**Hand-over note: PCR lab visit**

The lab runs PCR all day. Droplets stick to the seals and upper walls of its plates, and the shared floor centrifuge is a corridor away. It wants a small bench centrifuge for two PCR plates, one at every workstation. Other labs have asked for the same, so plan on 3,000 a year at a middle price.

**Plates**
- Two sealed, skirted 96-well plates, 127.76 x 85.48 mm, 16 to 21 mm high, up to 50 g each.
- At least 500 g at the well bottoms, with speed and time set by the user.
- At speed within 10 s, and at rest within 10 s of stopping.
- Plates are filled by hand and may differ by 2 g. The machine must not walk. If someone forgets the second plate, it must stop itself.

**Bench**
- With the lid shut: at most 250 mm wide, 300 mm deep and 240 mm high.
- At most 3 kg, as people will carry it about.
- Fed by the lab's 24 V, 3 A adaptors, barrel plug 5.5 x 2.5 mm.
- Rooms at 5 to 40 °C.

**Safety**
- IEC 61010-2-020 applies.
- The motor must not run with the lid open. The lid must stay locked while the rotor turns, even in a power cut, and with 40 N on whatever opens it.
- After a power cut, staff must be able to get their samples out.

**Handling and cleaning**
- The lid opens with one finger, under 15 N, and stays open by itself.
- Two leaking plates can lose 40 ml. None of it may reach the electrics.
- Everything is wiped with 70% alcohol. The rotor must come out without tools for washing.

**Our side**
We mould plastics and assemble small instruments. The toolroom builds moulds with straight slides, but no slanted ones. Assembly is by hand, with simple tools.

---

## What the plates ask of the rotor

At 3,000 rpm (314 rad/s), 500 g needs a radius of 50 mm. I put the well bottoms at about 59 mm, which gives 314² x 0.059 / 9.81 = 590 g. A 50 g plate, its centre at 52 mm, then pulls outward with about 260 N, so its wells need a wall behind them.

## Two plates inside 250 mm

| Layout | Size it leads to | Verdict |
|---|---|---|
| Flat plates in swinging buckets | With a 16 mm spindle and 3 mm bucket walls, the corners sweep 240 mm; gap, guard and case add at least 10 mm a side: 260 mm or more | Too wide |
| Upright on the long edge | Rotor corners at radius 92 mm: 253 mm wide | Too wide |
| Upright on the short edge | Rotor corners at radius 78 mm: 225 mm wide | Chosen |

The price is height, so the rotor body is hollow underneath and the motor stands up inside it. They overlap by 27.5 mm. Stacked instead, the machine would be at least 242 mm high, over the limit.

## Rotor: one body, one cover

The body holds two chambers 103 mm deep and 86.4 mm wide at the floor, 0.46 mm a side more than the plate. A skirted plate stands 15.8 mm proud of the cover disc, enough to grip. A leaf spring leans it on the outer wall.

That wall is 3.5 mm thick and spans 88 mm between end walls. Plate and wall together press with about 0.059 N/mm², so the stress is 0.059 x 88² / (2 x 3.5²) = 19 MPa with stiff ends, or 28 MPa with free ones. Moist glass-filled nylon breaks at about 100 MPa; fatigue at corners and weld lines is still to be worked out. The end walls run from one chamber to the other, so the opposed pulls cancel within the moulding.

The rotor sits on a cone of the spindle, is driven by a 3 mm cross pin and is held by an M6 knob. The pin takes the torque, so the drive neither tightens nor undoes the knob. Ten turns free it.

## Uneven plates and a soft-mounted drive

One gram of difference at 52 mm pulls with 0.001 x 0.052 x 314² = 5.1 N. Bolted rigidly, the drive would pass all of it to the bench. I stand the motor plate on three rubber mounts at radius 36 mm, which should cut it to about 3 N, an estimate.

Soft mounts let the rotor sway, so three stops at radius 56 mm give the plate 1 mm each way. The stops catch the plate over a span of 95 mm, so at the disc, 140 mm higher, this becomes about 2 / 95 x 140 + 1 = 4 mm, against 4.5 mm between the disc's radius of 81 mm and the collar's 85.5 mm. The 0.5 mm left must cover tolerances and flex; if their sum, still to be made, is larger, the stops need less play. An imbalance sensor among the drive board's components, which are not drawn, is to stop a run with one plate missing.

The cost is a critical speed inside the working range, estimated at 1,100 to 1,500 rpm. The rotor passes through it quickly, but long runs should not be set there. The drive board's program must therefore make the speed keys skip this band, its limits to be measured on the first machines and set before release; by the estimate the user loses only speeds that give under 150 g, but a measured band that ends higher takes more.

## A lid that stays locked without power

A solenoid that locks when fed would open in a power cut. A plain one that unlocks when fed would draw its 10 W for as long as the lid may be opened. I use a latching solenoid: a spring shoots the bolt, a pulse draws it back at standstill, and a magnet holds it there.

The lid's loop snaps under a tooth on a rocking latch, which overlaps it by 2.35 mm. Pressing the latch's lip rocks the tooth out. The shot bolt lies behind the latch's tail, 10.9 mm below the pivot. With 40 N on the lip, 11 mm out, the bolt takes 40 x 11 / 10.9 = 40 N. Its nose, 3.8 x 1 mm and at most 5.5 mm beyond its guide, sees 92 MPa.

Two switches under the lid's sprung pins and one behind the bolt's solenoid lie in series, so the motor needs a shut lid and a shot bolt. After a power cut, staff wait two minutes (the run-down is to be timed), prise out a plug under the base and pull the cord behind it.

## Where a spill goes

A guard bowl surrounds the rotor. The collar of the opening hangs 3.6 mm inside its rim, which presses 1.2 mm into a foam gasket. Over the bowl's floor, 40 ml stands 2.2 mm deep. The screw seats rise 4 mm and the dam round the motor 6.8 mm. Drips through the latch's window fall into a gutter above the drive board and leave through the base.

## Pieces and processes at 3,000 a year

| Pieces | Material | Process and what it asks |
|---|---|---|
| Housing, base | ABS | Injection moulded, 3 mm walls, draft, cored posts; slanted holes drilled in a jig |
| Lid | Smoked PC | Moulded in a polished tool, even 3 mm wall |
| Rotor body | PA6-GF30 | Moulded, fed round the bore so that both sides pack alike |
| Rotor disc, tray, gutter, knob | ABS | Moulded; the knob's insert is pressed in hot |
| Guard bowl | PC-ABS | Moulded, fed through the floor |
| Latch, lid pins | Acetal | Moulded; they slide dry |
| Feet | Natural rubber | Compression moulded |
| Motor plate | Steel DC01 | Laser cut, zinc plated |
| Bolt | Stainless 304 | Laser cut from 1 mm sheet, tumbled |
| Retainer leaves | Stainless 301 | Laser cut, formed, tumbled |
| Spindle | Stainless 303 | Turned, cross drilled |
| Springs | Spring or stainless steel | Coiled |
| Overlay; pane; labels | PC film; PC sheet; polyester | Formed and routed; die cut |
| Two circuit boards | FR4 | Etched and soldered |

Bought: brushless motor (24 V, 60 W, 0.16 N m), rubber mounts, solenoid, microswitches, keys, display glass and its pads, socket, power switch, gasket, leads, release cord and its plug, the knob's threaded insert, pins, screws, nuts and washers.

## Order of assembly

1. Fit power switch, socket, drive board and gutter to the base.
2. Join motor, mounts, plate and spindle; bolt them in, fit the stop washers and connect the leads of motor, socket and power switch, which the bowl will cover.
3. Screw on the bowl. Fit the rotor and balance it on its own drive.
4. Turn the housing over. Fit gasket, lid, latch and their pins, then the lid pins and their springs. The saddles of the hinge and latch pins open downward, and the tray with lock and switches shuts them.
5. Fit the latch spring, display board, pane and overlay.
6. Connect the housing's leads, pass the release cord through the base, lower the housing and screw it from below and behind. Press in feet and cord plug.

## Check against the brief

- **Plates:** met; 16 mm ones just touch the leaf, and 21 mm ones push it back 5.4 mm.
- **500 g:** met, 590 g at the nearest wells.
- **Speed and time settings:** met by four of the six keys, except for runs at about 1,100 to 1,500 rpm, a band still to be measured.
- **10 s up and down:** to be tested. With an estimated 75 J in the rotor, run-up takes 2 x 75 / (314 x 0.16) = 3 s; braking is estimated at 5 s.
- **2 g difference, missing plate:** to be tested; with 2 g, about 6 N reaches a machine weighing 25 N. With one plate missing, a 50 g plate pulls with 260 N at full speed, so the speed at which the sensor must trip is to be worked out.
- **Size:** met, 225 x 255 x 215 mm within 250 x 300 x 240 mm.
- **Mass:** met, 2.5 kg of 3 kg.
- **Adaptor:** met at rated load, 60 W of 72 W, with the plug's socket at the rear; the drive board must hold run-up below 3 A.
- **5 to 40 °C:** to be tested.
- **IEC 61010-2-020:** to be tested, above all a rotor burst against the 2.2 mm bowl and 3 mm lid.
- **Interlock:** to be tested. The lid switches trip at 0.8 mm and are pressed 1.7 mm, perhaps only 1.2 mm after play and flex.
- **Locked in a power cut:** met; the bolt's spring keeps its nose behind the latch's tail, which it overlaps by 3.2 mm.
- **40 N on the latch:** to be tested; the tooth should give about 1.3 mm of its 2.35 mm.
- **Samples after a power cut:** met with a dry bowl, though the machine must be tipped to reach the plug; after a leak, that needs the screw seals named below.
- **One finger, under 15 N:** to be tested. The spring asks 9 x 8.5 / 11 = 7 N, plus friction.
- **Lid stays open:** met, resting at 105°, past its balance at about 75°.
- **40 ml leak:** met for liquid resting in the bowl of a level machine. Tipped by 10°, it covers the screw seats, so these need seals, which aren't in the model yet. To be tested for liquid flung by the rotor or spilt on the deck, where the hinge slots and pin holes lead inside and must be shielded or drained. The bowl is fixed and has no drain, so it is wiped in place.
- **Alcohol:** to be tested on the PC and ABS parts.
- **Rotor out without tools:** met; the knob turns by hand, and the 162 mm disc passes the 171 mm opening. The user must check the knob by hand after refitting it. Nothing senses a loose one; if vibration tests undo it, it needs a lock.
- **Straight slides, simple tools:** slanted holes are drilled; each mould's slides are still to be laid out, and hand assembly tried.
- **Middle price:** not costed; moulds, parts and labour must be priced, and the buyer asked for a figure.

design.py (build123d, millimetres) builds the pieces and their assembly, and ends with product, the parts list, where each made piece names the folder of its shop programs. Its other words: bodies: what moves as one, the first standing still; joins: how the copies of a body hold; joints: a tree, each at 0 in the pose drawn; after: joints that move first; holds_by: the pair that keeps a setting, or hand, or load; stops: copies that meet at the end of a range; loops: pins that close a linkage; followers: pushed along until they touch; springs: their two ends; cables: drawn only; order: each copy with the way it comes from, and how far; show: about six seconds of the product at work; comes_out: pulls right out; bends: pressed aside as the other moves; yearly: how many are made in a year; spec: the ratings, loads, sizes and flows of such a product; turn: leaves its place by turning. Part 1 of 2:

FILE: design.py
"""Bench centrifuge for two upright PCR plates. The rotor's axis is z; the control ledge faces -y."""
import functools
import math

from build123d import *


# Outlines in plan: half width, front, back, radius of the sides, of the ends, of the front corners, of the rear corners
HULL = (112.5, -144, 111, 520, 450, 44, 56)
SOLE = (111.5, *HULL[1:5], 52, HULL[6])
LID = (94, -94, 94, 380, 380, 46, 46)
BOTTOM, SEAM, RIM, DECK, TOP = 8, 37, 193, 196.5, 215
WALL, DRAFT, DEEP_DRAFT = 3, 0.6, 1.1

# Housing
HULL_DRAFT, TOWER_DRAFT, TOWER_OUT, SHOULDER = 2.3, 1.7, 12, 50
LEDGE_Y, LEDGE_Z, LEDGE_TILT = -127, 62.8, 13
STEP_Y, STEP_Z, STEP_TILT, STEP_R = -42, 180, 73, 50
DECK_IN, BORE_TOP_R, BORE_R, DRIP_Z = 3.7, 87.3, 85.5, 173.4
DRIP_R, COLLAR_R, GROOVE_R, GROOVE_Z, GASKET = 87.15, 89.5, 90, 179.8, (2.5, 4)
RIM_HOLES, SEAM_GROOVE = [(-81, -71), (81, -71)], 0.6
LIP = 3

# Lid, hinge and latch
LID_GAP, LID_SKIRT, LID_SLOPE, LID_PANEL, LID_RECESS = 0.4, 8, 13, 18.5, 0.8
PIVOT_Z, PIVOT_D, PIVOT_HOLE = 177, 3, 3.15
HINGE_X, HINGE_Y, HINGE_SLOT, HINGE_FRONT, HUB_R, OPEN = 50, 93, 6, 81, 3.5, 105
LUG = 4.5
HUB_SLOT = 4.5  # the slots close in on the lugs' hubs
HINGE_PIN, LATCH_PIN = 12, 28
LATCH_Y, LATCH_W, LATCH_SWING, LATCH_LIP = -93.5, 20, 15, (-11.5, 2.5)
TAIL_FRONT, TAIL_BACK, TAIL_END, TAIL_PAD, LATCH_SPRING_Z = -4.8, -2.6, -14, 0.9, -8.5
LOOP_W, LOOP_T, LOOP_END, LOOP_BAR, LOOP_EYE = 12, 2.5, 186, 189, 7
TOOTH_W, TOOTH_TIP, TOOTH_RAMP, TOOTH_PLAY = 4.4, 2.4, 2.8, 0.4
PIN_D, PIN_ANGLES, PIN_LIFT = 3.4, (14, 27), 3
PIN_COLLAR_Z, PIN_END, PIN_STEM = 182.5, 168.5, 3
SPRING_D, SPRING_WIRE = 5, 0.5

# Tray under the deck, with lid switches and lock
TRAY_TOP, TRAY_T, TRAY_R, TRAY_OUT, SPRING_SEAT_Y = 175.4, 3, 88.9, 4, -90.2
SWITCH_T, SWITCH_PITCH, SWITCH_PLUNGER, SWITCH_FREE, SWITCH_PRESSED, SWITCH_BOSS = 5.3, 13, 2.8, 7.2, 1.7, 8
LOCK_TIP, LOCK_TURN, LOCK_AXIS, LOCK_STROKE = (10.5, -94.5), 14, 6.3, 4
SOLENOID_L, PUSH_PIN, PLUNGER, FORK, LINK_D = 20, 11, 21.8, 4, 1.5  # pin and plunger from the solenoid's middle, the bolt shot
BOLT_T, BOLT_PLAY, BOLT_SPRING_D, BOLT_SPRING_WIRE, SENSE_PRESSED = 1, 0.15, 5, 0.3, 2

# Places along the lock's line, from the tip of the withdrawn bolt, and across it toward the rotor
LOCK_REACH, LOCK_TRAY_SCREW, CORD_HOLE = 40, (13, -2.3), (19.5, -6.2)
BOLT_NOSE, BOLT_WING = (-0.2, 3.6), (17.5, -7.6, 4.8)
GUIDE, STIRRUP, CORD_EYE = (1.5, 4.2, -3, 5.3), (6.5, 8.5, -3, 5.3), (51.5, 53.5, -9.2, -4.2)
GUIDE_WEBS = [(GUIDE[1], STIRRUP[0], *across) for across in ((GUIDE[2], BOLT_NOSE[0] - 2 * BOLT_PLAY), (BOLT_NOSE[1] + 2 * BOLT_PLAY, GUIDE[3]))]

# Control panel, on the ledge
WINDOW, KEY_RISE = (52, 13.5), 0.5
FILM, LABEL = 0.254, 0.2  # stock films, 10 mil for the overlay
KEYS = {"flash": (-46.5, 0, 13), "speed up": (-34.7, 6.5, 11), "speed down": (-34.7, -6.5, 11),
        "time up": (34.7, 6.5, 11), "time down": (34.7, -6.5, 11), "start": (46.5, 0, 13)}
PANE, KEY_H, KEY_GAP, KEY_TRAVEL, BOARD_T = (57, 18.5, 1), 9.5, 0.2, 0.25, 1.6
PANEL_SCREWS, PANEL_PILOT = [(-57, 2), (57, 2), (0, 17)], 7.7
LCD_PINS = [((i - 9.5) * 2.54, 11.3) for i in range(20)]
PANEL_PLUG, BUZZER, LCD_PADS, LCD_Z = (14, 17), (45, 13.5), [(-18, -5.5), (18, -5.5)], 3
PANEL_BOARD_Z = KEY_RISE - FILM - KEY_GAP - KEY_H - BOARD_T

# Base
BASE_IN, GRIP_X, GRIP_Y, GRIP_Z = 7, 90, (-70, 54), 20
FOOT_D, WELL_D = 18, 14
FOOT_BARBS = [(0.1, 0), (0, 1.5), (0.4, 2), (0, 4), (0.4, 4.5), (-0.6, 8)]  # beyond the well's radius, up the plug
WELLS = [(-75, -101, 45), (75, -101, 45), (-75, 70, 20), (75, 70, 20)]  # x, y, top; the front two take screws
REAR_PANEL_Y, REAR_PANEL_Z, SOCKET_X, ROCKER_X = 102.5, 23, 15, -13
REAR_SCREW_ANGLES, REAR_SCREW_Z, REAR_LUG, CORD_PLUG, PLUG_D = (-5, 5), 45, 7, (74, -76), 10
GUARD_POST, GUARD_Z, GUARD_TOP, GUARD_R, GUARD_T, GUARD_SEAT, GUARD_LEAD, DAM_H = 53, 45, 177, 88.6, 2.2, 4, 1.5, 9
GUTTER, GUTTER_Z, GUTTER_T, GUTTER_EAR = (116, 28, 6), 34, 1.8, -20
DRIVE_BOARD, DRIVE_BOARD_AT, DRIVE_HOLES = (96, 58), (0, -93, 19.5), (88, 50)
DRIVE_PLUGS = {"power": (-34, 23), "motor": (-20, 23), "hall": (0, 23), "lid": (17, -23), "lock": (29, -23), "panel": (-10, -23)}  # first pins
RIB_T, RIB_H, POST_PILOT = 1.8, 7, 10
FLOOR = BOTTOM + WALL

# Inside the bought rocker switch, from the panel's face
ROCKER_Z, ROCKER_R, ROCKER_UNDER, ROCKER_TILT, ROCKER_FLOOR, ROCKER_TAB_X, ROCKER_TAB_END = 1, 8.3, 2, 10, -10.5, 7, -20
ROCKER_PLUNGER_R, ROCKER_PLUNGER_L, ROCKER_SPRING_D, ROCKER_SPRING_WIRE = 1.25, 3.5, 2.4, 0.35  # the plunger's length is to the middle of its round nose
BLADE_T, BLADE_W, BLADE_ENDS, BLADE_TILT, TERMINAL_T, TERMINAL_W = 0.4, 4, (-4, 6), 12, 0.8, 4.8

# Drive
MOUNT_R, MOUNT_ANGLES, MOUNT_Z, MOUNT_POCKET, PLATE_T = 36, (90, 210, 330), 19, 13, 2
MOUNT_D, MOUNT_H, MOUNT_END, MOUNT_STUD = 15, 10, 1.5, 10
STOP_R, STOP_PLAY, STOP_WASHER = 56, 1, (11, 0.8, 3.7)
MOTOR_D, MOTOR_H, MOTOR_PCD, SHAFT_D, SHAFT_OUT, SHAFT_FLAT = 57, 56, 44, 8, 22, 3
MOTOR_Z = MOUNT_Z + MOUNT_H + PLATE_T
SPINDLE_Z, SPINDLE_D, PILOT_D, THREAD_D, BORE_DRILL, UNREAMED = 92, 16, 12, 6, 7.8, 0.6
SPINDLE_BORE = MOTOR_Z + MOTOR_H + SHAFT_OUT - SPINDLE_Z  # its floor stands on the shaft's end
CONE, PILOT_END, SPINDLE_L, SET_SCREW_Z, CROSS_PIN, CROSS_PIN_Z = (48, 52), 82, 94, 9, 22, 45

# Rotor. Its chambers take ANSI/SLAS 1 microplates on end
PCR_PLATE = (127.76, 85.48, 16)
DISC_Z, DISC_R, DISC_T, DISC_H, SEAT_D, SEAT_H = 175, 81, 2.5, 9, 24, 1
SLOT_X, SLOT = 48.5, (26, 88)
CHAMBER_X, CHAMBER_W, CHAMBER_DEPTH, CHAMBER_WALL, CHAMBER_DRAFT = (35.3, 61), 88.2, 103, 3.5, 0.5  # 86.4 wide at the floor
BRIM_R, HUB_RAMP, BALANCE_RIBS = 76, 8.3, 12
DISC_SCREWS, RETAINER_SCREW_X = (40, 112), 24.5
RETAINER_W, RETAINER_T, RETAINER_X = 12, 0.5, 20
RETAINER_RUNS, RETAINER_BENDS = (13.5, 55, 7), ((81.2, 2), (20, 6))  # straights; angle and inner radius
KNOB_D, KNOB_H, KNOB_FLUTES = 17, 17, 12
INSERT_HOLE, INSERT_L = 8, 12.7
BODY_Z = DISC_Z - DISC_H

# Pilot and clearance holes of the 2.9 screws for plastics
PILOT, CLEAR, BOSS = 2.3, 3.2, 6.4

LOW, HIGH = (Align.CENTER, Align.CENTER, Align.MIN), (Align.CENTER, Align.CENTER, Align.MAX)


def tan(degrees):
    return math.tan(math.radians(degrees))


def cos(degrees):
    return math.cos(math.radians(degrees))


def polar(r, degrees, x=0, y=0):
    return x + r * math.cos(math.radians(degrees)), y + r * math.sin(math.radians(degrees))


def on_lid_corner(degrees, inset):
    """A place on the lid's rear right corner, so far inside its edge."""
    half, side_r, corner_r = LID[0], LID[3], LID[5]
    centre = (half - side_r + math.sqrt(2 * (side_r - corner_r) ** 2 - (side_r - half) ** 2)) / 2
    return polar(corner_r - inset, degrees, centre, centre)


LEDGE = Plane(Location((0, LEDGE_Y, LEDGE_Z), (LEDGE_TILT, 0, 0)))
PINS = [(side * x, y) for x, y in (on_lid_corner(a, 1.4) for a in PIN_ANGLES) for side in (-1, 1)]  # the first two press switches
MOUNTS, STOPS = ([polar(r, a) for a in MOUNT_ANGLES] for r in (MOUNT_R, STOP_R))
BOWL_POSTS = [(i * GUARD_POST, j * GUARD_POST, GUARD_Z + GUARD_SEAT) for i in (-1, 1) for j in (-1, 1)]
STOP_POSTS = [(x, y, MOTOR_Z + STOP_PLAY) for x, y in STOPS]
GUTTER_POSTS = [(x, DRIVE_BOARD_AT[1] + GUTTER_EAR, GUTTER_Z) for x in (-GUARD_POST, GUARD_POST)]
REAR_LUGS = [Location((0, HULL[2] - HULL[4]), a) * Pos(0, HULL[4]) for a in REAR_SCREW_ANGLES]
REAR_SCREWS = [at * Location((0, (SEAM - REAR_SCREW_Z) * tan(HULL_DRAFT), REAR_SCREW_Z), (HULL_DRAFT - 90, 0, 0)) for at in REAR_LUGS]
MOTOR_SCREWS = [polar(MOTOR_PCD / 2, a) for a in (45, 135, 225, 315)]
SWITCH_Y, SWITCH_Z = PINS[0][1] - SWITCH_PLUNGER, PIN_END + SWITCH_PRESSED - SWITCH_FREE
SWITCH_WALL_X = PINS[1][0] - SWITCH_T / 2
TRAY_UNDER = TRAY_TOP - TRAY_T
LOCK_LINE, LOCK_Z = Location(LOCK_TIP, LOCK_TURN), TRAY_UNDER - LOCK_AXIS
LINK, BOLT_END = LOCK_REACH - PLUNGER + FORK / 2, LOCK_REACH - PLUNGER + FORK - 0.1
BOLT_SPRING = LOCK_REACH - SOLENOID_L / 2 - BOLT_END
SENSE = LOCK_REACH + PUSH_PIN + LOCK_STROKE - SENSE_PRESSED + SWITCH_FREE  # screw line of the switch that reads the bolt
LOCK_SCREWS = [polar(LOCK_REACH + d, LOCK_TURN, *LOCK_TIP) for d in (-5, 5)]
TRAY_SCREWS = [(0, 94.5), (-79, 73), (79, 73), (-92, 35), (92, 35), (-74, -62), (74, -62), (-36, -88), tuple((LOCK_LINE * Pos(LOCK_TRAY_SCREW)).position)[:2]]
PIN_SPRING, LATCH_SPRING = PIN_COLLAR_Z - TRAY_TOP, SPRING_SEAT_Y - LATCH_Y - TAIL_BACK
BLADE_Z = ROCKER_FLOOR + (BLADE_ENDS[1] * tan(BLADE_TILT) - TERMINAL_T / 2) * cos(BLADE_TILT)  # off, its long end lies on the case's floor
ROCKER_NOSE = ((ROCKER_Z - BLADE_Z) * cos(BLADE_TILT) - TERMINAL_T / 2 - BLADE_T - ROCKER_PLUNGER_R) / cos(ROCKER_TILT + BLADE_TILT)
ROCKER_SPRING = ROCKER_NOSE - ROCKER_PLUNGER_L


def plan(shape, inset=0):
    """Four flat arcs with round corners, moved in by inset."""
    half, front, back, side_r, end_r, front_r, rear_r = shape
    with BuildSketch() as outline:
        Rectangle(600, 600)
        for x, y, r, turn in ((half - side_r, 0, side_r, 180), (side_r - half, 0, side_r, 0), (0, front + end_r, end_r, 90), (0, back - end_r, end_r, -90)):
            with Locations(Location((x, y), turn)):
                Circle(r - inset, mode=Mode.INTERSECT)
        fillet(outline.vertices().sort_by(Axis.Y)[:2], front_r - inset)
        fillet(outline.vertices().sort_by(Axis.Y)[-2:], rear_r - inset)
    return outline.sketch


def stack(shape, *rows):
    """A solid through an outline at rows of (z, inset)."""
    with BuildPart() as solid:
        loft([Pos(0, 0, z) * plan(shape, inset) for z, inset in rows], ruled=True)
    return solid.part


def post(d, root, tip, draft=DRAFT):
    """A round post or core pin along z, d across at its tip and wider toward its root."""
    radii = (d / 2 + abs(tip - root) * tan(draft), d / 2)
    return Solid.make_cone(*radii[::1 if tip > root else -1], abs(tip - root), Plane.XY.offset(min(root, tip)))


def rib(x0, x1, y0, y1, root, tip, draft=DRAFT):
    """A rib or steel blade along z, of these sizes at its tip and wider toward its root."""
    grow = 2 * abs(tip - root) * tan(draft)
    ends = [Face.make_rect(abs(x1 - x0) + g, abs(y1 - y0) + g, Plane(((x0 + x1) / 2, (y0 + y1) / 2, z))) for z, g in ((root, grow), (tip, 0))]
    return Solid.make_loft([end.outer_wire() for end in ends], ruled=True)


def drilled(d, depth):
    """A drill's hole up z, with its point."""
    with BuildPart() as hole:
        with BuildSketch(Plane.XZ):
            Polygon((0, 0), (d / 2, 0), (d / 2, depth), (0, depth + 0.3 * d), align=None)
        revolve(axis=Axis.Z)
    return hole.part


def level(part, z):
    """The edges that lie flat at height z."""
    return part.edges().filter_by(lambda e: abs(e.bounding_box().min.Z - z) < 0.01 and abs(e.bounding_box().max.Z - z) < 0.01)


@functools.cache
def housing_form(inset=0):
    """The housing's outside, or with inset the room in it: a hull cut down to the ledge, round a tower, under one shoulder."""
    low, high = SEAM - inset, RIM + 1
    ledge_z, step_z = LEDGE_Z - inset * math.hypot(1, tan(LEDGE_TILT)), STEP_Z - inset * math.hypot(1, tan(STEP_TILT))
    knee_y = (ledge_z - step_z + STEP_Y * tan(STEP_TILT) - LEDGE_Y * tan(LEDGE_TILT)) / (tan(STEP_TILT) - tan(LEDGE_TILT))
    slope = lambda z: (z, inset * math.hypot(1, 1 / tan(SHOULDER)) - 1 - (RIM - z) / tan(SHOULDER))
    with BuildPart() as form:
        add(stack(HULL, *[(z, inset + (z - SEAM) * tan(HULL_DRAFT)) for z in (low, high)]))
        with BuildSketch(Plane.YZ) as scoop:
            Polygon(*[(y, ledge_z + (y - LEDGE_Y) * tan(LEDGE_TILT)) for y in (-160, knee_y)], (STEP_Y + (TOP - step_z) / tan(STEP_TILT), TOP), (-160, TOP), align=None)
            fillet(scoop.vertices().sort_by(Axis.X)[2], STEP_R + inset)
        extrude(amount=130, both=True, mode=Mode.SUBTRACT)
        if not inset:
            fillet(form.edges(Select.NEW).filter_by(lambda e: e.center().Z < RIM), 2.4)
        add(stack(LID, *[(z, inset - TOWER_OUT + (z - SEAM) * tan(TOWER_DRAFT)) for z in (low, high)]))
        if not inset:
            fillet(form.edges(Select.NEW).filter_by(lambda e: SEAM + 1 < e.center().Z < RIM), 3)
        add(stack(LID, (low - 1, slope(110)[1]), slope(110), slope(RIM - inset)), mode=Mode.INTERSECT)
        if not inset:
            fillet(form.edges(Select.NEW).filter_by(lambda e: STEP_Z - 10 < e.center().Z < RIM - 1), 2)
        add(stack(LID, (RIM - inset, DECK_IN + inset), (DECK - inset, DECK_IN + inset + 0.4)))
        if not inset:
            fillet(level(form, DECK), 1.2)
    return form.part


def overlay_outline():
    with BuildSketch() as outline:
        with BuildLine():
            RadiusArc((58, -9.5), (96, 22.5), -48)
            Line((96, 22.5), (64, 22.5))
            mirror(about=Plane.YZ)
            ThreePointArc((-58, -9.5), (0, -14), (58, -9.5))
            ThreePointArc((-64, 22.5), (0, 14.5), (64, 22.5))
        make_face()
        fillet(outline.vertices().filter_by(lambda v: abs(v.X) > 90), 5)
    return outline.sketch


def hinge_slots():
    """They end where the open lid's lugs come to rest."""
    steps = ((HINGE_SLOT, PIVOT_Z + HUB_R), (HUB_SLOT, PIVOT_Z - HUB_R))
    return [rib(x - w / 2, x + w / 2, HINGE_FRONT, HULL[2], TOP, z) for x in (-HINGE_X, HINGE_X) for w, z in steps]


def make_housing(drilled_holes=True):
    sill = PIVOT_Z + LATCH_LIP[1] * math.hypot(1, tan(LATCH_SWING)) - 8.2 * tan(LATCH_SWING)  # the pressed latch stops on it
    board_top = PANEL_BOARD_Z + BOARD_T
    with BuildPart() as inside:
        with Locations(*[LEDGE.from_local_coords((u, v - 0.9, board_top)) for u, v in PANEL_SCREWS]):
            add(post(BOSS + 0.6, 12, -2))
        split(bisect_by=LEDGE.offset(board_top))
        with Locations(*TRAY_SCREWS):
            add(post(BOSS, DECK, TRAY_TOP))
        with Locations(*PINS):
            add(post(7, DECK, PIN_COLLAR_Z + 1.5 + PIN_LIFT))  # guides, which stop the pins' collars
        for x, y, top in WELLS[:2]:
            add(Pos(x, y) * post(7.5, top + 35, top))
        add(rib(-15, 15, -103.5, -102.3, 72, 58))  # what runs down the wall under the latch drips off here, into the gutter
        for side in (-1, 1):
            add(rib(side * (HINGE_X - 5.5), side * (HINGE_X + 5.5), HINGE_FRONT - 2.5, HULL[2], DECK, TRAY_TOP))
            add(rib(side * (LATCH_W / 2 + 1), side * (LATCH_W / 2 + 3), -105, -BORE_R, DECK, TRAY_TOP))
        add(post(2 * GROOVE_R, DRIP_Z, GROOVE_Z), mode=Mode.SUBTRACT)
        add(housing_form(WALL / 2), mode=Mode.INTERSECT)
    with BuildPart() as housing:
        add(housing_form())
        add(housing_form(WALL), mode=Mode.SUBTRACT)
        add(stack(HULL, (SEAM, 1.5), (SEAM + LIP, 1.65)), mode=Mode.SUBTRACT)  # it stands on the base's lip, and leaves a groove at the seam
        split(bisect_by=Plane.XY.offset(SEAM + SEAM_GROOVE))
        add(inside.part)
        # Collar round the opening. Its lip hangs into the guard bowl, and the gasket sticks on the shoulder behind the lip
        with BuildSketch(Plane.XZ):
            Polygon((BORE_R - 1, DRIP_Z), (DRIP_R - 0.7, DRIP_Z), (DRIP_R - 0.1, DRIP_Z + GUARD_LEAD), (DRIP_R, GROOVE_Z), (COLLAR_R, GROOVE_Z), (COLLAR_R + 0.2, RIM + 1), (BORE_R - 1, RIM + 1), align=None)
        revolve(axis=Axis.Z)
        with BuildSketch(Plane.XZ):
            Polygon((0, DRIP_Z), (BORE_R, DRIP_Z), (BORE_TOP_R, DECK - 0.8), (BORE_TOP_R + 0.8, DECK), (0, DECK), align=None)
        revolve(axis=Axis.Z, mode=Mode.SUBTRACT)
        # Hinge slots, latch window and the saddles of their pins
        add(hinge_slots(), mode=Mode.SUBTRACT)
        add(rib(-LATCH_W / 2 - 0.4, LATCH_W / 2 + 0.4, -110, DECK_IN - LID[0] + 0.2, TOP, sill), mode=Mode.SUBTRACT)
        for x, y, length in ((-HINGE_X, HINGE_Y, HINGE_PIN), (HINGE_X, HINGE_Y, HINGE_PIN), (0, LATCH_Y, LATCH_PIN)):
            with BuildSketch(Plane.YZ.offset(x)), Locations((y, PIVOT_Z - 2)):
                SlotCenterToCenter(4, PIVOT_HOLE, rotation=90)
            extrude(amount=length / 2 + 1, both=True, mode=Mode.SUBTRACT)
        with Locations(*PINS):
            add(post(PIN_D + 0.3, PIN_COLLAR_Z, RIM), mode=Mode.SUBTRACT)
        with Locations(*[(x, y, RIM) for x, y in RIM_HOLES]):
            Cylinder(1, 3, mode=Mode.SUBTRACT)
        # Arrow for the way the rotor runs
        with BuildSketch(Plane.XY.offset(DECK)), Locations(Location((67.5, 68), 133)):
            Polygon((-12, -1.8), (5, -1.8), (5, -4.5), (12, 0), (5, 4.5), (5, 1.8), (-12, 1.8), align=None)
        extrude(amount=0.4)
        # Control panel: recesses for overlay and pane, window, key holes
        with BuildSketch(LEDGE):
            add(overlay_outline())
            offset(amount=0.3)
        extrude(amount=-FILM, mode=Mode.SUBTRACT)
        with BuildSketch(LEDGE.offset(-FILM - PANE[2])):
            RectangleRounded(PANE[0] + 0.6, PANE[1] + 0.8, 1.3)
        extrude(amount=2, dir=(0, 0, 1), mode=Mode.SUBTRACT)
        with BuildSketch(LEDGE.offset(-WALL)):
            RectangleRounded(WINDOW[0] + 1, WINDOW[1] + 1, 1)
            with Locations(*[(u, v - 0.3) for u, v, d in KEYS.values()]):
                Circle(4)
        extrude(amount=WALL + 1, dir=(0, 0, 1), mode=Mode.SUBTRACT)
        # Screw holes
        with Locations(*TRAY_SCREWS):
            add(post(PILOT, TRAY_TOP, RIM - 4, 0.3), mode=Mode.SUBTRACT)
        for x, y, top in WELLS[:2]:
            add(Pos(x, y) * post(2.6, top, top + 19, 0.3), mode=Mode.SUBTRACT)
        if drilled_holes:
            with Locations(LEDGE.offset(board_top)), Locations(*PANEL_SCREWS):
                add(drilled(PILOT, PANEL_PILOT), mode=Mode.SUBTRACT)
            with Locations(*REAR_SCREWS):
                Cylinder(CLEAR / 2, 3 * WALL, mode=Mode.SUBTRACT)
    return housing.part


def base_form(inset=0):
    """The tub's outside, or with inset the room in it."""
    with BuildPart() as form:
        loft([Pos(0, 0, BOTTOM + inset) * plan(SOLE, BASE_IN + inset * 0.77), Pos(0, 0, SEAM) * plan(HULL, 0.3 + inset)], ruled=True)
        fillet(level(form, BOTTOM + inset), 5 - inset)
        for side in (-1, 1):  # hand recesses
            ends = [(BOTTOM - 1, GRIP_X - inset, GRIP_Y[0] - inset, GRIP_Y[1] + inset), (GRIP_Z + inset, GRIP_X + 3 - inset, GRIP_Y[0] + 8 - inset / 2, GRIP_Y[1] - 8 + inset / 2)]
            for z, x, y0, y1 in ends:
                with BuildSketch(Plane.XY.offset(z)), Locations((side * (x + 20), (y0 + y1) / 2)):
                    RectangleRounded(40, y1 - y0, 3 + inset)
            loft(mode=Mode.SUBTRACT)
    return form.part


def rear_recess():
    # Flat panel for the DC socket and the rocker switch
    with BuildPart() as recess:
        with BuildSketch(Plane.XZ.offset(-HULL[2] - 1)), Locations((0, REAR_PANEL_Z)):
            RectangleRounded(58, 21, 3)
        extrude(amount=HULL[2] + 1 - REAR_PANEL_Y, taper=2)
        with BuildSketch(Plane.XZ.offset(-REAR_PANEL_Y)):
            with Locations((ROCKER_X, REAR_PANEL_Z)):
                Rectangle(19.4, 13)
            with Locations((SOCKET_X, REAR_PANEL_Z)):
                Circle(6.1)
        extrude(amount=WALL)
    return recess.part


def make_base(drilled_holes=True):
    rib_top, lug_top = FLOOR + RIB_H, REAR_SCREW_Z + 4
    with BuildPart() as inside:
        # Ribs, which keep the floor stiff under the motor's mounts
        add(post(2 * MOUNT_R + RIB_T, FLOOR - 1, rib_top))
        add(post(2 * MOUNT_R - RIB_T, rib_top, FLOOR - 1), mode=Mode.SUBTRACT)
        add([Rot(0, 0, a) * rib(MOUNT_R, 150, -RIB_T / 2, RIB_T / 2, FLOOR - 1, rib_top) for a in MOUNT_ANGLES])
        with PolarLocations(GUARD_POST, 4):
            add(rib(-RIB_T / 2, RIB_T / 2, -150, 150, FLOOR - 1, FLOOR + 4))
        add(rib(-31, 31, REAR_PANEL_Y - 2.3, HULL[2], FLOOR - 1, SEAM - 1))
        with Locations(*REAR_LUGS):  # lugs for the housing's rear screws
            add(rib(-BOSS / 2, BOSS / 2, -WALL - REAR_LUG, 0, FLOOR - 1, lug_top))
        add(base_form(WALL / 2) + stack(HULL, *[(z, WALL + (z - SEAM) * tan(HULL_DRAFT)) for z in (SEAM, lug_top)]), mode=Mode.INTERSECT)
    with BuildPart() as base:
        add(base_form())
        add(base_form(WALL), mode=Mode.SUBTRACT)
        add(stack(HULL, (SEAM, 1.75), (SEAM + LIP, 1.9)))
        add(stack(HULL, (SEAM, WALL + 0.3), (SEAM + LIP, WALL + 0.25)), mode=Mode.SUBTRACT)
        add(inside.part)
        add(rear_recess(), mode=Mode.SUBTRACT)
        with Locations(*REAR_LUGS):  # hollow under the screws
            add([rib(-1.3, 1.3, 2 - WALL - REAR_LUG, y, BOTTOM, z) for y, z in ((0, SEAM - WALL), (-WALL - 0.8, REAR_SCREW_Z - 4))], mode=Mode.SUBTRACT)
        for x, y, top in WELLS:  # wells, which the feet plug
            narrow = WELL_D - 2 * (top - WALL - BOTTOM) * tan(DEEP_DRAFT)
            with Locations((x, y)):
                add(post(narrow + 4.4, FLOOR - 1, top, DEEP_DRAFT))
                add(post(narrow, BOTTOM, top - WALL, DEEP_DRAFT), mode=Mode.SUBTRACT)
        with Locations(*WELLS[:2]):
            Cylinder(1.95, 2 * WALL, mode=Mode.SUBTRACT)
        # Posts for bowl, gutter and motor plate, cored from below; the plate sways between the posts' fins and washers
        for a in MOUNT_ANGLES:
            with Locations(Location(polar(STOP_R, a), a)), PolarLocations(0, 2, angular_range=180):
                add(rib(-STOP_WASHER[0] / 2, STOP_WASHER[0] / 2, -RIB_T / 2, RIB_T / 2, FLOOR - 1, MOTOR_Z - PLATE_T - STOP_PLAY))
        posts = [(Pos(x, y), top) for x, y, top in BOWL_POSTS + GUTTER_POSTS + STOP_POSTS]
        add([at * post(BOSS, FLOOR - 1, top, DEEP_DRAFT) for at, top in posts])
        add([at * hole for at, top in posts for hole in (post(PILOT, top, top - POST_PILOT, 0.3), post(3, BOTTOM, top - POST_PILOT - WALL, DEEP_DRAFT))], mode=Mode.SUBTRACT)
        with Locations(DRIVE_BOARD_AT[:2]), GridLocations(*DRIVE_HOLES, 2, 2):
            add(post(BOSS, FLOOR - 1, DRIVE_BOARD_AT[2]))
            add(post(PILOT, DRIVE_BOARD_AT[2], FLOOR - 0.5, 0.3), mode=Mode.SUBTRACT)
        with Locations(*MOUNTS):  # seats of the motor's mounts, with pockets for their nuts
            add(post(MOUNT_POCKET + 6, FLOOR - 1, MOUNT_Z, 3))
            add([post(MOUNT_POCKET, BOTTOM, MOUNT_Z - WALL, 3), post(4.5, BOTTOM, MOUNT_Z)], mode=Mode.SUBTRACT)
        with BuildSketch(Plane.XY.offset(BOTTOM)):
            with GridLocations(7, 0, 5, 1):  # vents under the motor
                SlotOverall(36, 3, rotation=90)
            with Locations(*[(s * (GUTTER[0] / 2 + 1.5), DRIVE_BOARD_AT[1]) for s in (-1, 1)]), GridLocations(6, 0, 2, 1):  # drains under the gutter's ends
                SlotOverall(GUTTER[1], 3, rotation=90)
            with Locations((0, -126)), GridLocations(64, 0, 2, 1):  # openings for the buzzer's sound
                SlotOverall(38, 3.5)
            with Locations(CORD_PLUG):  # for the lock's release cord
                Circle(PLUG_D / 2 + 0.05)
        extrude(amount=WALL, mode=Mode.SUBTRACT)
        if drilled_holes:
            with Locations(*REAR_SCREWS):
                Cylinder(PILOT / 2, WALL + REAR_LUG + 1, align=HIGH, mode=Mode.SUBTRACT)
    return base.part


def make_gutter():
    # A roof over the drive board, which leads what drips through the latch's window to the base's drains
    length, width, high = GUTTER
    with BuildPart() as gutter:
        add(rib(-length / 2, length / 2, -width / 2, width / 2, 0, high))
        add(rib(-length, length, GUTTER_T - width / 2, width / 2 - GUTTER_T, high, GUTTER_T), mode=Mode.SUBTRACT)
        with BuildSketch(Plane.XZ):  # the floor falls to both ends
            Polygon((-length / 2, GUTTER_T), (length / 2, GUTTER_T), (0, WALL), align=None)
        extrude(amount=width / 2 - 1, both=True)
        with GridLocations(length - 1.5, 0, 2, 1):  # drip edges
            Box(1.5, width, 1.5, align=HIGH)
        with BuildSketch(), Locations((-GUARD_POST, GUTTER_EAR), (GUARD_POST, GUTTER_EAR)):
            Circle(4)
            with Locations((0, 3.5)):
                Rectangle(8, 7)
            Circle(CLEAR / 2, mode=Mode.SUBTRACT)
        extrude(amount=GUTTER_T)
    return gutter.part


def make_foot():
    with BuildPart() as foot:
        with BuildSketch(Plane.XZ) as section:
            Polygon((4, 0), (FOOT_D / 2 - 1, 0), (FOOT_D / 2, BOTTOM), *[(WELL_D / 2 + r, BOTTOM + z) for r, z in FOOT_BARBS],
                    (4, BOTTOM + 8), (3.5, 4), (0, 4), (0, 1), (3, 1), align=None)
            fillet(section.vertices().group_by(Axis.Y)[0].sort_by(Axis.X)[-1], 1.5)
        revolve(axis=Axis.Z)
    return foot.part


def lid_form(inset=0):
    """The lid's outside, or with inset the room in it."""
    low, knee = RIM + LID_GAP, RIM + LID_GAP + LID_SKIRT - 0.4 * inset
    with BuildPart() as form:
        add(stack(LID, (low, inset), (knee, inset + 0.3), (TOP - inset, LID_SLOPE + 0.4 * inset)))
        fillet(level(form, TOP - inset), 9 - inset)
        fillet(level(form, knee), 5 - inset)
        add(stack(LID, (TOP - inset - LID_RECESS, LID_PANEL + 0.4 - inset / 2), (TOP - inset, LID_PANEL - inset / 2)), mode=Mode.SUBTRACT)
    return form.part


def lug_back(z):
    """The y of the lugs' rear edge, which lies level when the lid is open."""
    return HINGE_Y + HUB_R * math.hypot(1, tan(OPEN - 90)) - (z - PIVOT_Z) * tan(OPEN - 90)


def make_lid():
    low = RIM + LID_GAP
    with BuildPart() as lug:
        with BuildSketch(Plane.YZ):
            with Locations((HINGE_Y, PIVOT_Z)):
                Circle(HUB_R)
            Polygon(polar(HUB_R, 200, HINGE_Y, PIVOT_Z), polar(HUB_R, OPEN - 90, HINGE_Y, PIVOT_Z), (lug_back(203), 203), (82, 209), (79, 209), (HINGE_FRONT + 2, DECK), align=None)
            with Locations((HINGE_Y, PIVOT_Z)):
                Circle(PIVOT_HOLE / 2, mode=Mode.SUBTRACT)
        extrude(amount=LUG, both=True)
        add(rib(0.3 - LUG / 2, LUG / 2 - 0.3, 70, 100, TOP, PIVOT_Z - 5, 0.5), mode=Mode.INTERSECT)
    with BuildPart() as lid:
        add(lid_form())
        add(lid_form(WALL), mode=Mode.SUBTRACT)
        with Locations((-HINGE_X, 0), (HINGE_X, 0)):
            add(lug.part)
        # Catch loop
        add(rib(-LOOP_W / 2, LOOP_W / 2, LID[1] + 0.15, LID[1] + LOOP_T, low, LOOP_END))
        chamfer(level(lid, LOOP_END).sort_by(Axis.Y)[0], 1)
        with BuildSketch(Plane.XZ.offset(-LID[1] + 1)), Locations((0, (LOOP_BAR + low) / 2)):
            Rectangle(LOOP_EYE, low - LOOP_BAR)
        extrude(amount=-5, mode=Mode.SUBTRACT)
        # Pads on which the front corners rest
        with BuildSketch(Plane.XY.offset(low)):
            for angle in (12, 78):
                x, y = on_lid_corner(angle, WALL / 2)
                with Locations(Location((x, -y), -angle), Location((-x, -y), angle)):
                    Rectangle(WALL - 0.6, 7)
        extrude(amount=-LID_GAP)
    return lid.part


def lid_label_outline():
    with BuildSketch() as outline:
        add(plan(LID, LID_PANEL + 4))
        with Locations((0, 28)):
            Rectangle(200, 200, align=(Align.CENTER, Align.MAX), mode=Mode.SUBTRACT)
        fillet(outline.vertices().group_by(Axis.Y)[0], 4)
    return outline.sketch


def rotor_label_outline():
    with BuildSketch() as outline:
        Circle(63.5)
        Rectangle(53, 200, mode=Mode.INTERSECT)
        fillet(outline.vertices(), 6)
        Circle(SEAT_D / 2 + 0.5, mode=Mode.SUBTRACT)
    return outline.sketch


def pane_outline():
    with BuildSketch() as outline:
        RectangleRounded(PANE[0], PANE[1], 1)
    return outline.sketch


def flat(outline, thickness):
    with BuildPart() as sheet:
        extrude(outline, amount=thickness)
    return sheet.part


def make_lid_label():
    return flat(lid_label_outline(), LABEL)


def make_rotor_label():
    return flat(rotor_label_outline(), LABEL)


def make_pane():
    return flat(pane_outline(), PANE[2])


def make_overlay():
    with BuildPart() as overlay:
        with BuildSketch():
            add(overlay_outline())
            RectangleRounded(*WINDOW, 1, mode=Mode.SUBTRACT)
        extrude(amount=FILM)
        for u, v, d in KEYS.values():  # embossed keys
            for z, mode in ((FILM, Mode.ADD), (0, Mode.SUBTRACT)):
                with Locations((u, v, z)):
                    Cone(d / 2, d / 2 - KEY_RISE, KEY_RISE, align=LOW, mode=mode)
    return overlay.part


def latch_pocket():
    """The hollow behind the latch's face, between its cheeks."""
    with BuildPart() as pocket:
        with BuildSketch(Plane.YZ):
            Polygon((4, TAIL_END), (4, 14.2), (-1.5, 14.1), (-6.7, 6.7), (-9.5, 5.5), (-9.5, 4.6), (TAIL_BACK, 4.5), (TAIL_BACK, TAIL_END), align=None)
        extrude(amount=LATCH_W, both=True)
        add(Rot(90, 0, 0) * rib(2.2 - LATCH_W / 2, LATCH_W / 2 - 2.2, -20, 20, -5, 10), mode=Mode.INTERSECT)
    return pocket.part


def make_latch():
    """Built about its pivot."""
    (lip_y, lip_z), top, under = LATCH_LIP, RIM - PIVOT_Z, LOOP_BAR + TOOTH_PLAY - PIVOT_Z
    with BuildPart() as latch:
        with BuildSketch(Plane.YZ) as side:
            Polygon((-0.8, top), (TAIL_BACK, top), (-8, 8.3), (lip_y, 7.3), (lip_y, lip_z + 0.05), (TAIL_FRONT, lip_z - 0.05), (TAIL_FRONT, TAIL_END), (TAIL_BACK, TAIL_END),
                    (TAIL_BACK, -10), (0.5, -3.1), (3, -3), (3, 4), (-0.8, under + 1), align=None)  # its cheeks brace the tail
            fillet([side.vertices().sort_by_distance((y, z, 0))[0] for y, z in ((lip_y, 7.3), (-8, 8.3), (3, -3))], 2)
            Circle(PIVOT_HOLE / 2, mode=Mode.SUBTRACT)
        extrude(amount=LATCH_W, both=True)
        with BuildSketch(Plane.XY):  # draft both ways from the tail's back
            Polygon(*[(s * (LATCH_W / 2 - abs(d) * tan(DRAFT)), TAIL_BACK + s * d) for s in (1, -1) for d in (-12, 0, 12)], align=None)
        extrude(amount=20, both=True, mode=Mode.INTERSECT)
        with BuildSketch(Plane.XZ), Locations((0, top + 0.1)):  # round corners
            RectangleRounded(LATCH_W + 0.2, 40, 1.3, align=(Align.CENTER, Align.MAX))
        extrude(amount=20, both=True, mode=Mode.INTERSECT)
        fillet([latch.edges().sort_by_distance((s * LATCH_W / 2, lip_y + 3, lip_z))[0] for s in (-1, 1)], 1)
        add(latch_pocket(), mode=Mode.SUBTRACT)
        with BuildSketch(Plane.YZ):  # tooth, with its lead-in on top
            Polygon((-3.5, under - 0.05), (TOOTH_TIP, under), (TOOTH_TIP, under + 0.5), (TOOTH_TIP - TOOTH_RAMP, top - 0.3), (-2, top - 0.3), align=None)
        extrude(amount=TOOTH_W / 2, both=True)
        with Locations(Location((0, TAIL_BACK, LATCH_SPRING_Z), (-90, 0, 0))):  # peg for the spring
            Cylinder(1.8, 1.6, align=LOW)
        with BuildSketch(Plane.XY.offset(TAIL_END)), Locations((LATCH_W / 2 - 0.1, TAIL_BACK)):  # pad that meets the bolt squarely
            Polygon((0, 0), (0, TAIL_PAD), (-TAIL_PAD / tan(LOCK_TURN), 0), align=None)
        extrude(amount=LATCH_SPRING_Z - TAIL_END)
        with Locations((0, TAIL_FRONT, TAIL_END + 1)):  # rests on the housing's wall
            Box(5, 1.7, 2)
        face = latch.faces().sort_by_distance((0, -5.3, 12.1))[0]
        with BuildSketch(Plane(face.center(), (1, 0, 0), face.normal_at())), Locations((0, 2)):
            RegularPolygon(3.2, 3, rotation=-90)
        extrude(amount=-0.25, mode=Mode.SUBTRACT)
    return latch.part


def make_lid_pin():
    """Built from the underside of its collar."""
    with BuildPart() as pin:
        Cylinder(3, 1.5, align=LOW)
        add([post(PIN_D - 0.2, 0, RIM + LID_GAP - PIN_COLLAR_Z, 0.5), post(PIN_STEM, 0, PIN_END - PIN_COLLAR_Z, 0.5)])
        fillet(pin.edges().sort_by(Axis.Z)[-1], 1.2)
        chamfer(pin.edges().sort_by(Axis.Z)[0], 0.5)
    return pin.part


def coil(length, d=SPRING_D, wire=SPRING_WIRE):
    with BuildPart() as spring:
        Cylinder(d / 2, length, align=LOW)
        Cylinder(d / 2 - wire, length, align=LOW, mode=Mode.SUBTRACT)
    return spring.part


def make_pin_spring():
    return coil(PIN_SPRING)


def make_latch_spring():
    return coil(LATCH_SPRING)


def make_bolt_spring():
    return coil(BOLT_SPRING, BOLT_SPRING_D, BOLT_SPRING_WIRE)


def bolt_outline():
    # Shot, its nose lies behind the latch's tail and its shoulder on the tray's stirrup
    (front, back), (wing, outer, inner) = BOLT_NOSE, BOLT_WING
    tip = [(across * tan(LOCK_TURN) - LOCK_STROKE + 0.1, across) for across in (back, front)]
    with BuildSketch() as outline:
        Polygon(*tip, (wing, front), (wing, outer), (BOLT_END, outer), (BOLT_END, inner), (STIRRUP[1], inner), (STIRRUP[1], back), align=None)
        fillet(outline.vertices().group_by(Axis.Y)[0], 1)
        for at, d in ((LOCK_TRAY_SCREW, BOSS), ((LINK, 0), LINK_D + 0.1), (CORD_HOLE, 1)):
            with Locations(at):
                Circle(d / 2, mode=Mode.SUBTRACT)
    return outline.sketch


def make_bolt():
    return flat(bolt_outline(), BOLT_T)


def tray_cores():
    """Blades reach through the tray and open its two loops, for the bolt and the release cord; pins hollow the lid switches' bosses."""
    eyes = ((STIRRUP, BOLT_NOSE[0] - BOLT_PLAY, BOLT_NOSE[1] + BOLT_PLAY), (CORD_EYE, CORD_EYE[2] + 1.6, CORD_EYE[3] - 1.6))
    blades = [LOCK_LINE * rib(loop[0] - 0.5, loop[1] + 0.5, *across, TRAY_TOP, LOCK_Z - BOLT_T / 2 - 0.1) for loop, *across in eyes]
    return blades + [Pos(0, SWITCH_Y) * at * post(3, TRAY_TOP, SWITCH_Z + 3.2) for at in GridLocations(2 * SWITCH_WALL_X - SWITCH_BOSS, SWITCH_PITCH, 2, 2)]

def make_tray():
    # A ring under the deck, which shuts the saddles, seats the springs and carries the switches and the lock
    low = PIVOT_Z + TAIL_END
    with BuildPart() as tray:
        with BuildSketch(Plane.XY.offset(TRAY_UNDER)):
            add(plan(LID, -TRAY_OUT))
            with Locations((0, SPRING_SEAT_Y)):
                Rectangle(LATCH_W + 1.2, 20, align=(Align.CENTER, Align.MAX), mode=Mode.SUBTRACT)
            with Locations((-HINGE_X, HINGE_Y), (HINGE_X, HINGE_Y)):
                Rectangle(HINGE_SLOT, 12, mode=Mode.SUBTRACT)
            for places, d in ((TRAY_SCREWS, CLEAR), (PINS, PIN_STEM + 0.5), (LOCK_SCREWS, 2.4)):
                with Locations(*places):
                    Circle(d / 2, mode=Mode.SUBTRACT)
        extrude(amount=TRAY_T)
        # Seat of the latch spring
        add(rib(-15, 6, SPRING_SEAT_Y + 0.1, -TRAY_R + 0.5, TRAY_UNDER, low))
        for x in (-3.5, 3.5):
            add(rib(x - 0.6, x + 0.6, SPRING_SEAT_Y - 1, SPRING_SEAT_Y + 0.5, TRAY_UNDER, low))
        # The bolt runs under a forked guide and over a stirrup, which two webs tie together; bosses for the switch that reads it
        with Locations(LOCK_LINE):
            add([rib(*block, TRAY_UNDER, low) for block in (GUIDE, STIRRUP, CORD_EYE, *GUIDE_WEBS)])
            add(rib(0, GUIDE[1] + 1, BOLT_NOSE[0] - BOLT_PLAY, BOLT_NOSE[1] + BOLT_PLAY, low, LOCK_Z + BOLT_T / 2 + 0.3), mode=Mode.SUBTRACT)
            with Locations((SENSE, SWITCH_PLUNGER)), GridLocations(0, SWITCH_PITCH, 1, 2):
                add(post(BOSS, TRAY_UNDER, LOCK_Z + SWITCH_T / 2))
                add(post(PILOT, LOCK_Z, TRAY_TOP, 0.3), mode=Mode.SUBTRACT)
        # End stops of the three pivot pins
        for x, y, length in ((-HINGE_X, HINGE_Y, HINGE_PIN), (HINGE_X, HINGE_Y, HINGE_PIN), (0, LATCH_Y, LATCH_PIN)):
            with Locations(*[(x + s * (length / 2 + 1.1), y - math.copysign(1, y), TRAY_TOP) for s in (-1, 1)]):
                Box(1.6, 3.5, 3, align=LOW)
        # Bosses for the lid switches
        for side in (-1, 1):
            with Locations((0, SWITCH_Y)), GridLocations(0, SWITCH_PITCH, 1, 2):
                add(rib(side * (SWITCH_WALL_X - SWITCH_BOSS), side * (SWITCH_WALL_X + 1), -3, 3, TRAY_UNDER, SWITCH_Z - 3.2))
            with Locations((side * (SWITCH_WALL_X + 1), SWITCH_Y, TRAY_UNDER)):
                Box(2, 20, 20, align=HIGH, mode=Mode.SUBTRACT)
            with BuildSketch(Plane.YZ.offset(side * SWITCH_WALL_X)), Locations((SWITCH_Y, SWITCH_Z)), GridLocations(SWITCH_PITCH, 0, 2, 1):
                Circle(PILOT / 2)
            extrude(amount=SWITCH_BOSS + 1, both=True, mode=Mode.SUBTRACT)
        add([post(2 * TRAY_R, low, TRAY_TOP), *tray_cores()], mode=Mode.SUBTRACT)
    return tray.part


def make_guard_bowl():
    # Built from its underside. Its rim stands behind the collar's lip and presses into the gasket
    high, step, dam_r = GUARD_TOP - GUARD_Z, DRIP_Z - 1 - GUARD_Z, MOTOR_D / 2 + 4
    outer = lambda z: GUARD_R - (high - GUARD_LEAD - z) * tan(DEEP_DRAFT)
    with BuildPart() as bowl:
        with BuildSketch(Plane.XZ) as section:
            Polygon((dam_r, 0), (outer(0), 0), (GUARD_R, high - GUARD_LEAD), (GUARD_R - 0.7, high), (DRIP_R + 0.3, high), (DRIP_R + 0.2, step), (outer(step) - GUARD_T, step - 1),
                    (outer(0) - GUARD_T, GUARD_T), (dam_r + GUARD_T, GUARD_T), (dam_r + GUARD_T - 0.15, DAM_H), (dam_r + 0.15, DAM_H), align=None)
            fillet(section.vertices().sort_by_distance((outer(0) - GUARD_T, GUARD_T, 0))[0], 2)
            fillet(section.vertices().sort_by_distance((outer(0), 0, 0))[0], 2 + GUARD_T)
        revolve(axis=Axis.Z)
        with GridLocations(2 * GUARD_POST, 2 * GUARD_POST, 2, 2):
            add(post(BOSS + 1 + 2 * GUARD_T, 1, GUARD_SEAT + GUARD_T, 3))  # the screws stand above what is spilt
            add([post(BOSS + 1, 0, GUARD_SEAT, 3), post(CLEAR, 0, GUARD_SEAT + GUARD_T)], mode=Mode.SUBTRACT)
    return bowl.part


def motor_plate_outline():
    with BuildSketch() as outline:
        RegularPolygon(STOP_R, 3, rotation=MOUNT_ANGLES[0])
        offset(amount=8)
        with Locations(*STOPS):
            Circle(BOSS / 2 + STOP_PLAY, mode=Mode.SUBTRACT)
        with Locations(*MOUNTS, *MOTOR_SCREWS):
            Circle(2.25, mode=Mode.SUBTRACT)
        Circle(12, mode=Mode.SUBTRACT)
    return outline.sketch


def make_motor_plate():
    return flat(motor_plate_outline(), PLATE_T)


def make_spindle():
    # Built from its lower end
    r, pilot, thread = SPINDLE_D / 2, PILOT_D / 2, THREAD_D / 2
    with BuildPart() as spindle:
        with BuildSketch(Plane.XZ):
            Polygon((SHAFT_D / 2, 0), (r - 0.5, 0), (r, 0.5), (r, CONE[0]), (pilot, CONE[1]), (pilot, PILOT_END - 1), (pilot - 1, PILOT_END), (thread - 0.7, PILOT_END), (thread - 0.7, PILOT_END + 2),
                    (thread, PILOT_END + 2), (thread, SPINDLE_L - 0.8), (thread - 0.8, SPINDLE_L), (0, SPINDLE_L),
                    (0, SPINDLE_BORE), (BORE_DRILL / 2, SPINDLE_BORE), (BORE_DRILL / 2, SPINDLE_BORE - UNREAMED), (SHAFT_D / 2, SPINDLE_BORE - UNREAMED), align=None)
        revolve(axis=Axis.Z)
        with Locations(Location((0, 0, SET_SCREW_Z), (0, 90, 0))):
            Cylinder(2, r, align=LOW, mode=Mode.SUBTRACT)  # M4
        with Locations(Location((0, 0, CROSS_PIN_Z), (0, 90, 0))):
            Cylinder(1.49, SPINDLE_D, mode=Mode.SUBTRACT)  # reamed for the 3 m6 pin
    return spindle.part


def chambers():
    """The rooms for the two plates, from the rotor body's top."""
    with BuildPart() as rooms:
        with BuildSketch(), GridLocations(sum(CHAMBER_X), 0, 2, 1):
            RectangleRounded(CHAMBER_X[1] - CHAMBER_X[0], CHAMBER_W, 1.6)
        extrude(amount=-CHAMBER_DEPTH, taper=CHAMBER_DRAFT)
    return rooms.part


def make_rotor_body():
    # Built from its top: both chambers, tied by their end walls, and the hub
    half_x, half_y, deep = CHAMBER_X[1] + CHAMBER_WALL, CHAMBER_W / 2 + CHAMBER_WALL, CHAMBER_DEPTH + CHAMBER_WALL
    well_x, foot = CHAMBER_X[0] - 2.8, SPINDLE_Z - BODY_Z
    notch, mouth = PIVOT_D / 2 + 0.1, foot + CROSS_PIN_Z - 1.2
    hub_end = mouth - HUB_RAMP
    with BuildPart() as body:
        with BuildSketch():
            RectangleRounded(2 * half_x, 2 * half_y, 2 + CHAMBER_WALL)
        extrude(amount=-deep, taper=CHAMBER_DRAFT)
        with BuildSketch():  # brims that stiffen the outer walls, and ears for the disc
            Circle(BRIM_R)
            Rectangle(2 * BRIM_R, CHAMBER_W - 4, mode=Mode.INTERSECT)
            RectangleRounded(DISC_SCREWS[0] + 12, DISC_SCREWS[1] + 12, 6)
        extrude(amount=-WALL)
        add(chambers(), mode=Mode.SUBTRACT)
        chamfer(level(body, 0).filter_by(lambda e: abs(e.center().X) < half_x - 2 and abs(e.center().Y) < half_y - 2), 1.4)
        with BuildSketch(Plane.XY.offset(-deep)):  # hollow over the motor
            RectangleRounded(2 * well_x + 2, CHAMBER_W + 1, 2)
        extrude(amount=deep - WALL, taper=CHAMBER_DRAFT, mode=Mode.SUBTRACT)
        add([post(SPINDLE_D + 4.4, -1, hub_end, 0.5), rib(-well_x - 1, well_x + 1, -1, 1, -1, -22), rib(-1, 1, 2 - half_y, half_y - 2, -1, -22)])
        with BuildSketch(Plane.XZ):  # seat on the spindle's cone
            Polygon((0, 0), (0, hub_end), (SPINDLE_D / 2 + 0.3, hub_end), (SPINDLE_D / 2 + 0.2, foot + CONE[0] - 0.4), (PILOT_D / 2 + 0.4, foot + CONE[1] - 0.8), (PILOT_D / 2 + 0.08, 0), align=None)
        revolve(axis=Axis.Z, mode=Mode.SUBTRACT)
        # Ramps lead the cross pin into its notch. On their crests the rotor stands so high that the knob finds no thread
        with BuildSketch(Plane.YZ):
            Polygon((0, hub_end), (notch + HUB_RAMP, hub_end), (notch + 0.05, mouth), (notch, mouth + 3.4), (0, mouth + 3.4), align=None)
            mirror(about=Plane.YZ)
        extrude(amount=CROSS_PIN / 2 + 1, both=True, mode=Mode.SUBTRACT)
        with Locations((-RETAINER_SCREW_X, 0), (RETAINER_SCREW_X, 0)):
            add(post(BOSS, -1, -10))
            add(post(PILOT + 0.1, 0, -8, 0.3), mode=Mode.SUBTRACT)
        with GridLocations(*DISC_SCREWS, 2, 2):
            Cylinder(CLEAR / 2, WALL, align=HIGH, mode=Mode.SUBTRACT)
    return body.part


def make_rotor_disc():
    """Built from its top."""
    with BuildPart() as disc:
        with BuildSketch(Plane.XZ) as section:
            Polygon((0, 0), (0, -DISC_T), (DISC_R - DISC_T - 0.2, -DISC_T), (DISC_R - DISC_T, 1 - DISC_H), (DISC_R, 1 - DISC_H), (DISC_R - 0.2, 0), align=None)
            fillet(section.vertices().sort_by_distance((DISC_R, 0, 0))[0], 4)
            fillet(section.vertices().sort_by_distance((DISC_R - DISC_T - 0.2, -DISC_T, 0))[0], 1.5)
        revolve(axis=Axis.Z)
        Cylinder(SEAT_D / 2, SEAT_H, align=LOW)
        add(post(PILOT_D + 5, -1, -DISC_H))
        add(post(PILOT_D + 0.2, -DISC_H, SEAT_H), mode=Mode.SUBTRACT)
        with GridLocations(*DISC_SCREWS, 2, 2):
            add(post(BOSS, -1, -DISC_H))
            add(post(PILOT, -DISC_H, -1.8, 0.3), mode=Mode.SUBTRACT)
        with PolarLocations(DISC_R - DISC_T, BALANCE_RIBS, 180 / BALANCE_RIBS):  # they hold the putty with which the whole rotor is balanced
            add(rib(-4, 1, -0.7, 0.7, 0.5 - DISC_T, 1.5 - DISC_H))
        with Locations((-SLOT_X, 0), (SLOT_X, 0)):
            add(rib(-SLOT[0] / 2 - 1.8, SLOT[0] / 2 + 1.8, -SLOT[1] / 2 - 1.8, SLOT[1] / 2 + 1.8, -1, RETAINER_T + 0.2 - DISC_H))
            add(rib(-SLOT[0] / 2, SLOT[0] / 2, -SLOT[1] / 2, SLOT[1] / 2, 0, -DISC_H), mode=Mode.SUBTRACT)
        chamfer(level(disc, 0).filter_by(GeomType.CIRCLE, reverse=True), 0.6)
    return disc.part


def make_retainer():
    # A leaf that leans the plate on the chamber's outer wall, built from its fixed end
    with BuildPart() as leaf:
        with BuildSketch(Plane.XZ):
            with BuildLine():
                path = Line((0, RETAINER_T / 2), (RETAINER_RUNS[0], RETAINER_T / 2))
                for (angle, r), run in zip(RETAINER_BENDS, RETAINER_RUNS[1:]):
                    bend = JernArc(path @ 1, path % 1, r + RETAINER_T / 2, -angle)
                    path = Line(bend @ 1, bend @ 1 + (bend % 1) * run)
            trace(line_width=RETAINER_T)
        extrude(amount=RETAINER_W / 2, both=True)
        with Locations((RETAINER_SCREW_X - RETAINER_X, 0)):
            Cylinder(CLEAR / 2, 2, mode=Mode.SUBTRACT)
    return leaf.part


def make_knob():
    """Built from its seat."""
    r, pitch = KNOB_D / 2, 360 / KNOB_FLUTES
    with BuildPart() as step:
        with BuildSketch(Plane.XZ):
            Polygon((r - 2.2, KNOB_H - 3.5), (r + 1, KNOB_H - 4.5), (r + 1, KNOB_H), (r - 2.6, KNOB_H), align=None)
        revolve(axis=Axis.Z, revolution_arc=1.4 * pitch)
    with BuildPart() as knob:
        with BuildSketch(Plane.XZ) as section:
            Polygon((INSERT_HOLE / 2 + 0.05, 0), (r + 2, 0), (r + 2, 1), (r, 2), (r - 0.6, KNOB_H - 3), (r - 3.5, KNOB_H), (0, KNOB_H), (0, KNOB_H - 3), (INSERT_HOLE / 2 - 0.08, KNOB_H - 3), align=None)
            fillet(section.vertices().sort_by_distance((r - 0.6, KNOB_H - 3, 0))[0], 2)
            fillet(section.vertices().sort_by_distance((r + 2, 1, 0))[0], 0.8)
        revolve(axis=Axis.Z)
        with PolarLocations(r, KNOB_FLUTES):
            add(post(1.5, KNOB_H, 2, 2), mode=Mode.SUBTRACT)
        with PolarLocations(0, KNOB_FLUTES // 2, -0.2 * pitch):  # every second rib runs on to the crown
            add(step.part, mode=Mode.SUBTRACT)
    return knob.part


def display_board_outline():
    with BuildSketch() as outline:
        Polygon((-44, -10.5), (44, -10.5), (62, -5), (62, 21), (-62, 21), (-62, -5), align=None)
        fillet(outline.vertices(), 2)
    return outline.sketch


def make_display_board():
    with BuildPart() as board:
        with BuildSketch():
            add(display_board_outline())
            for places, d in ((PANEL_SCREWS, CLEAR), (LCD_PINS, 0.9)):
                with Locations(*places):
                    Circle(d / 2, mode=Mode.SUBTRACT)
        extrude(amount=BOARD_T)
    return board.part


def drive_board_outline():
    with BuildSketch() as outline:
        RectangleRounded(*DRIVE_BOARD, 2)
    return outline.sketch


def make_drive_board():
    with BuildPart() as board:
        extrude(drive_board_outline(), amount=BOARD_T)
        with GridLocations(*DRIVE_HOLES, 2, 2):
            Cylinder(CLEAR / 2, BOARD_T, align=LOW, mode=Mode.SUBTRACT)
    return board.part
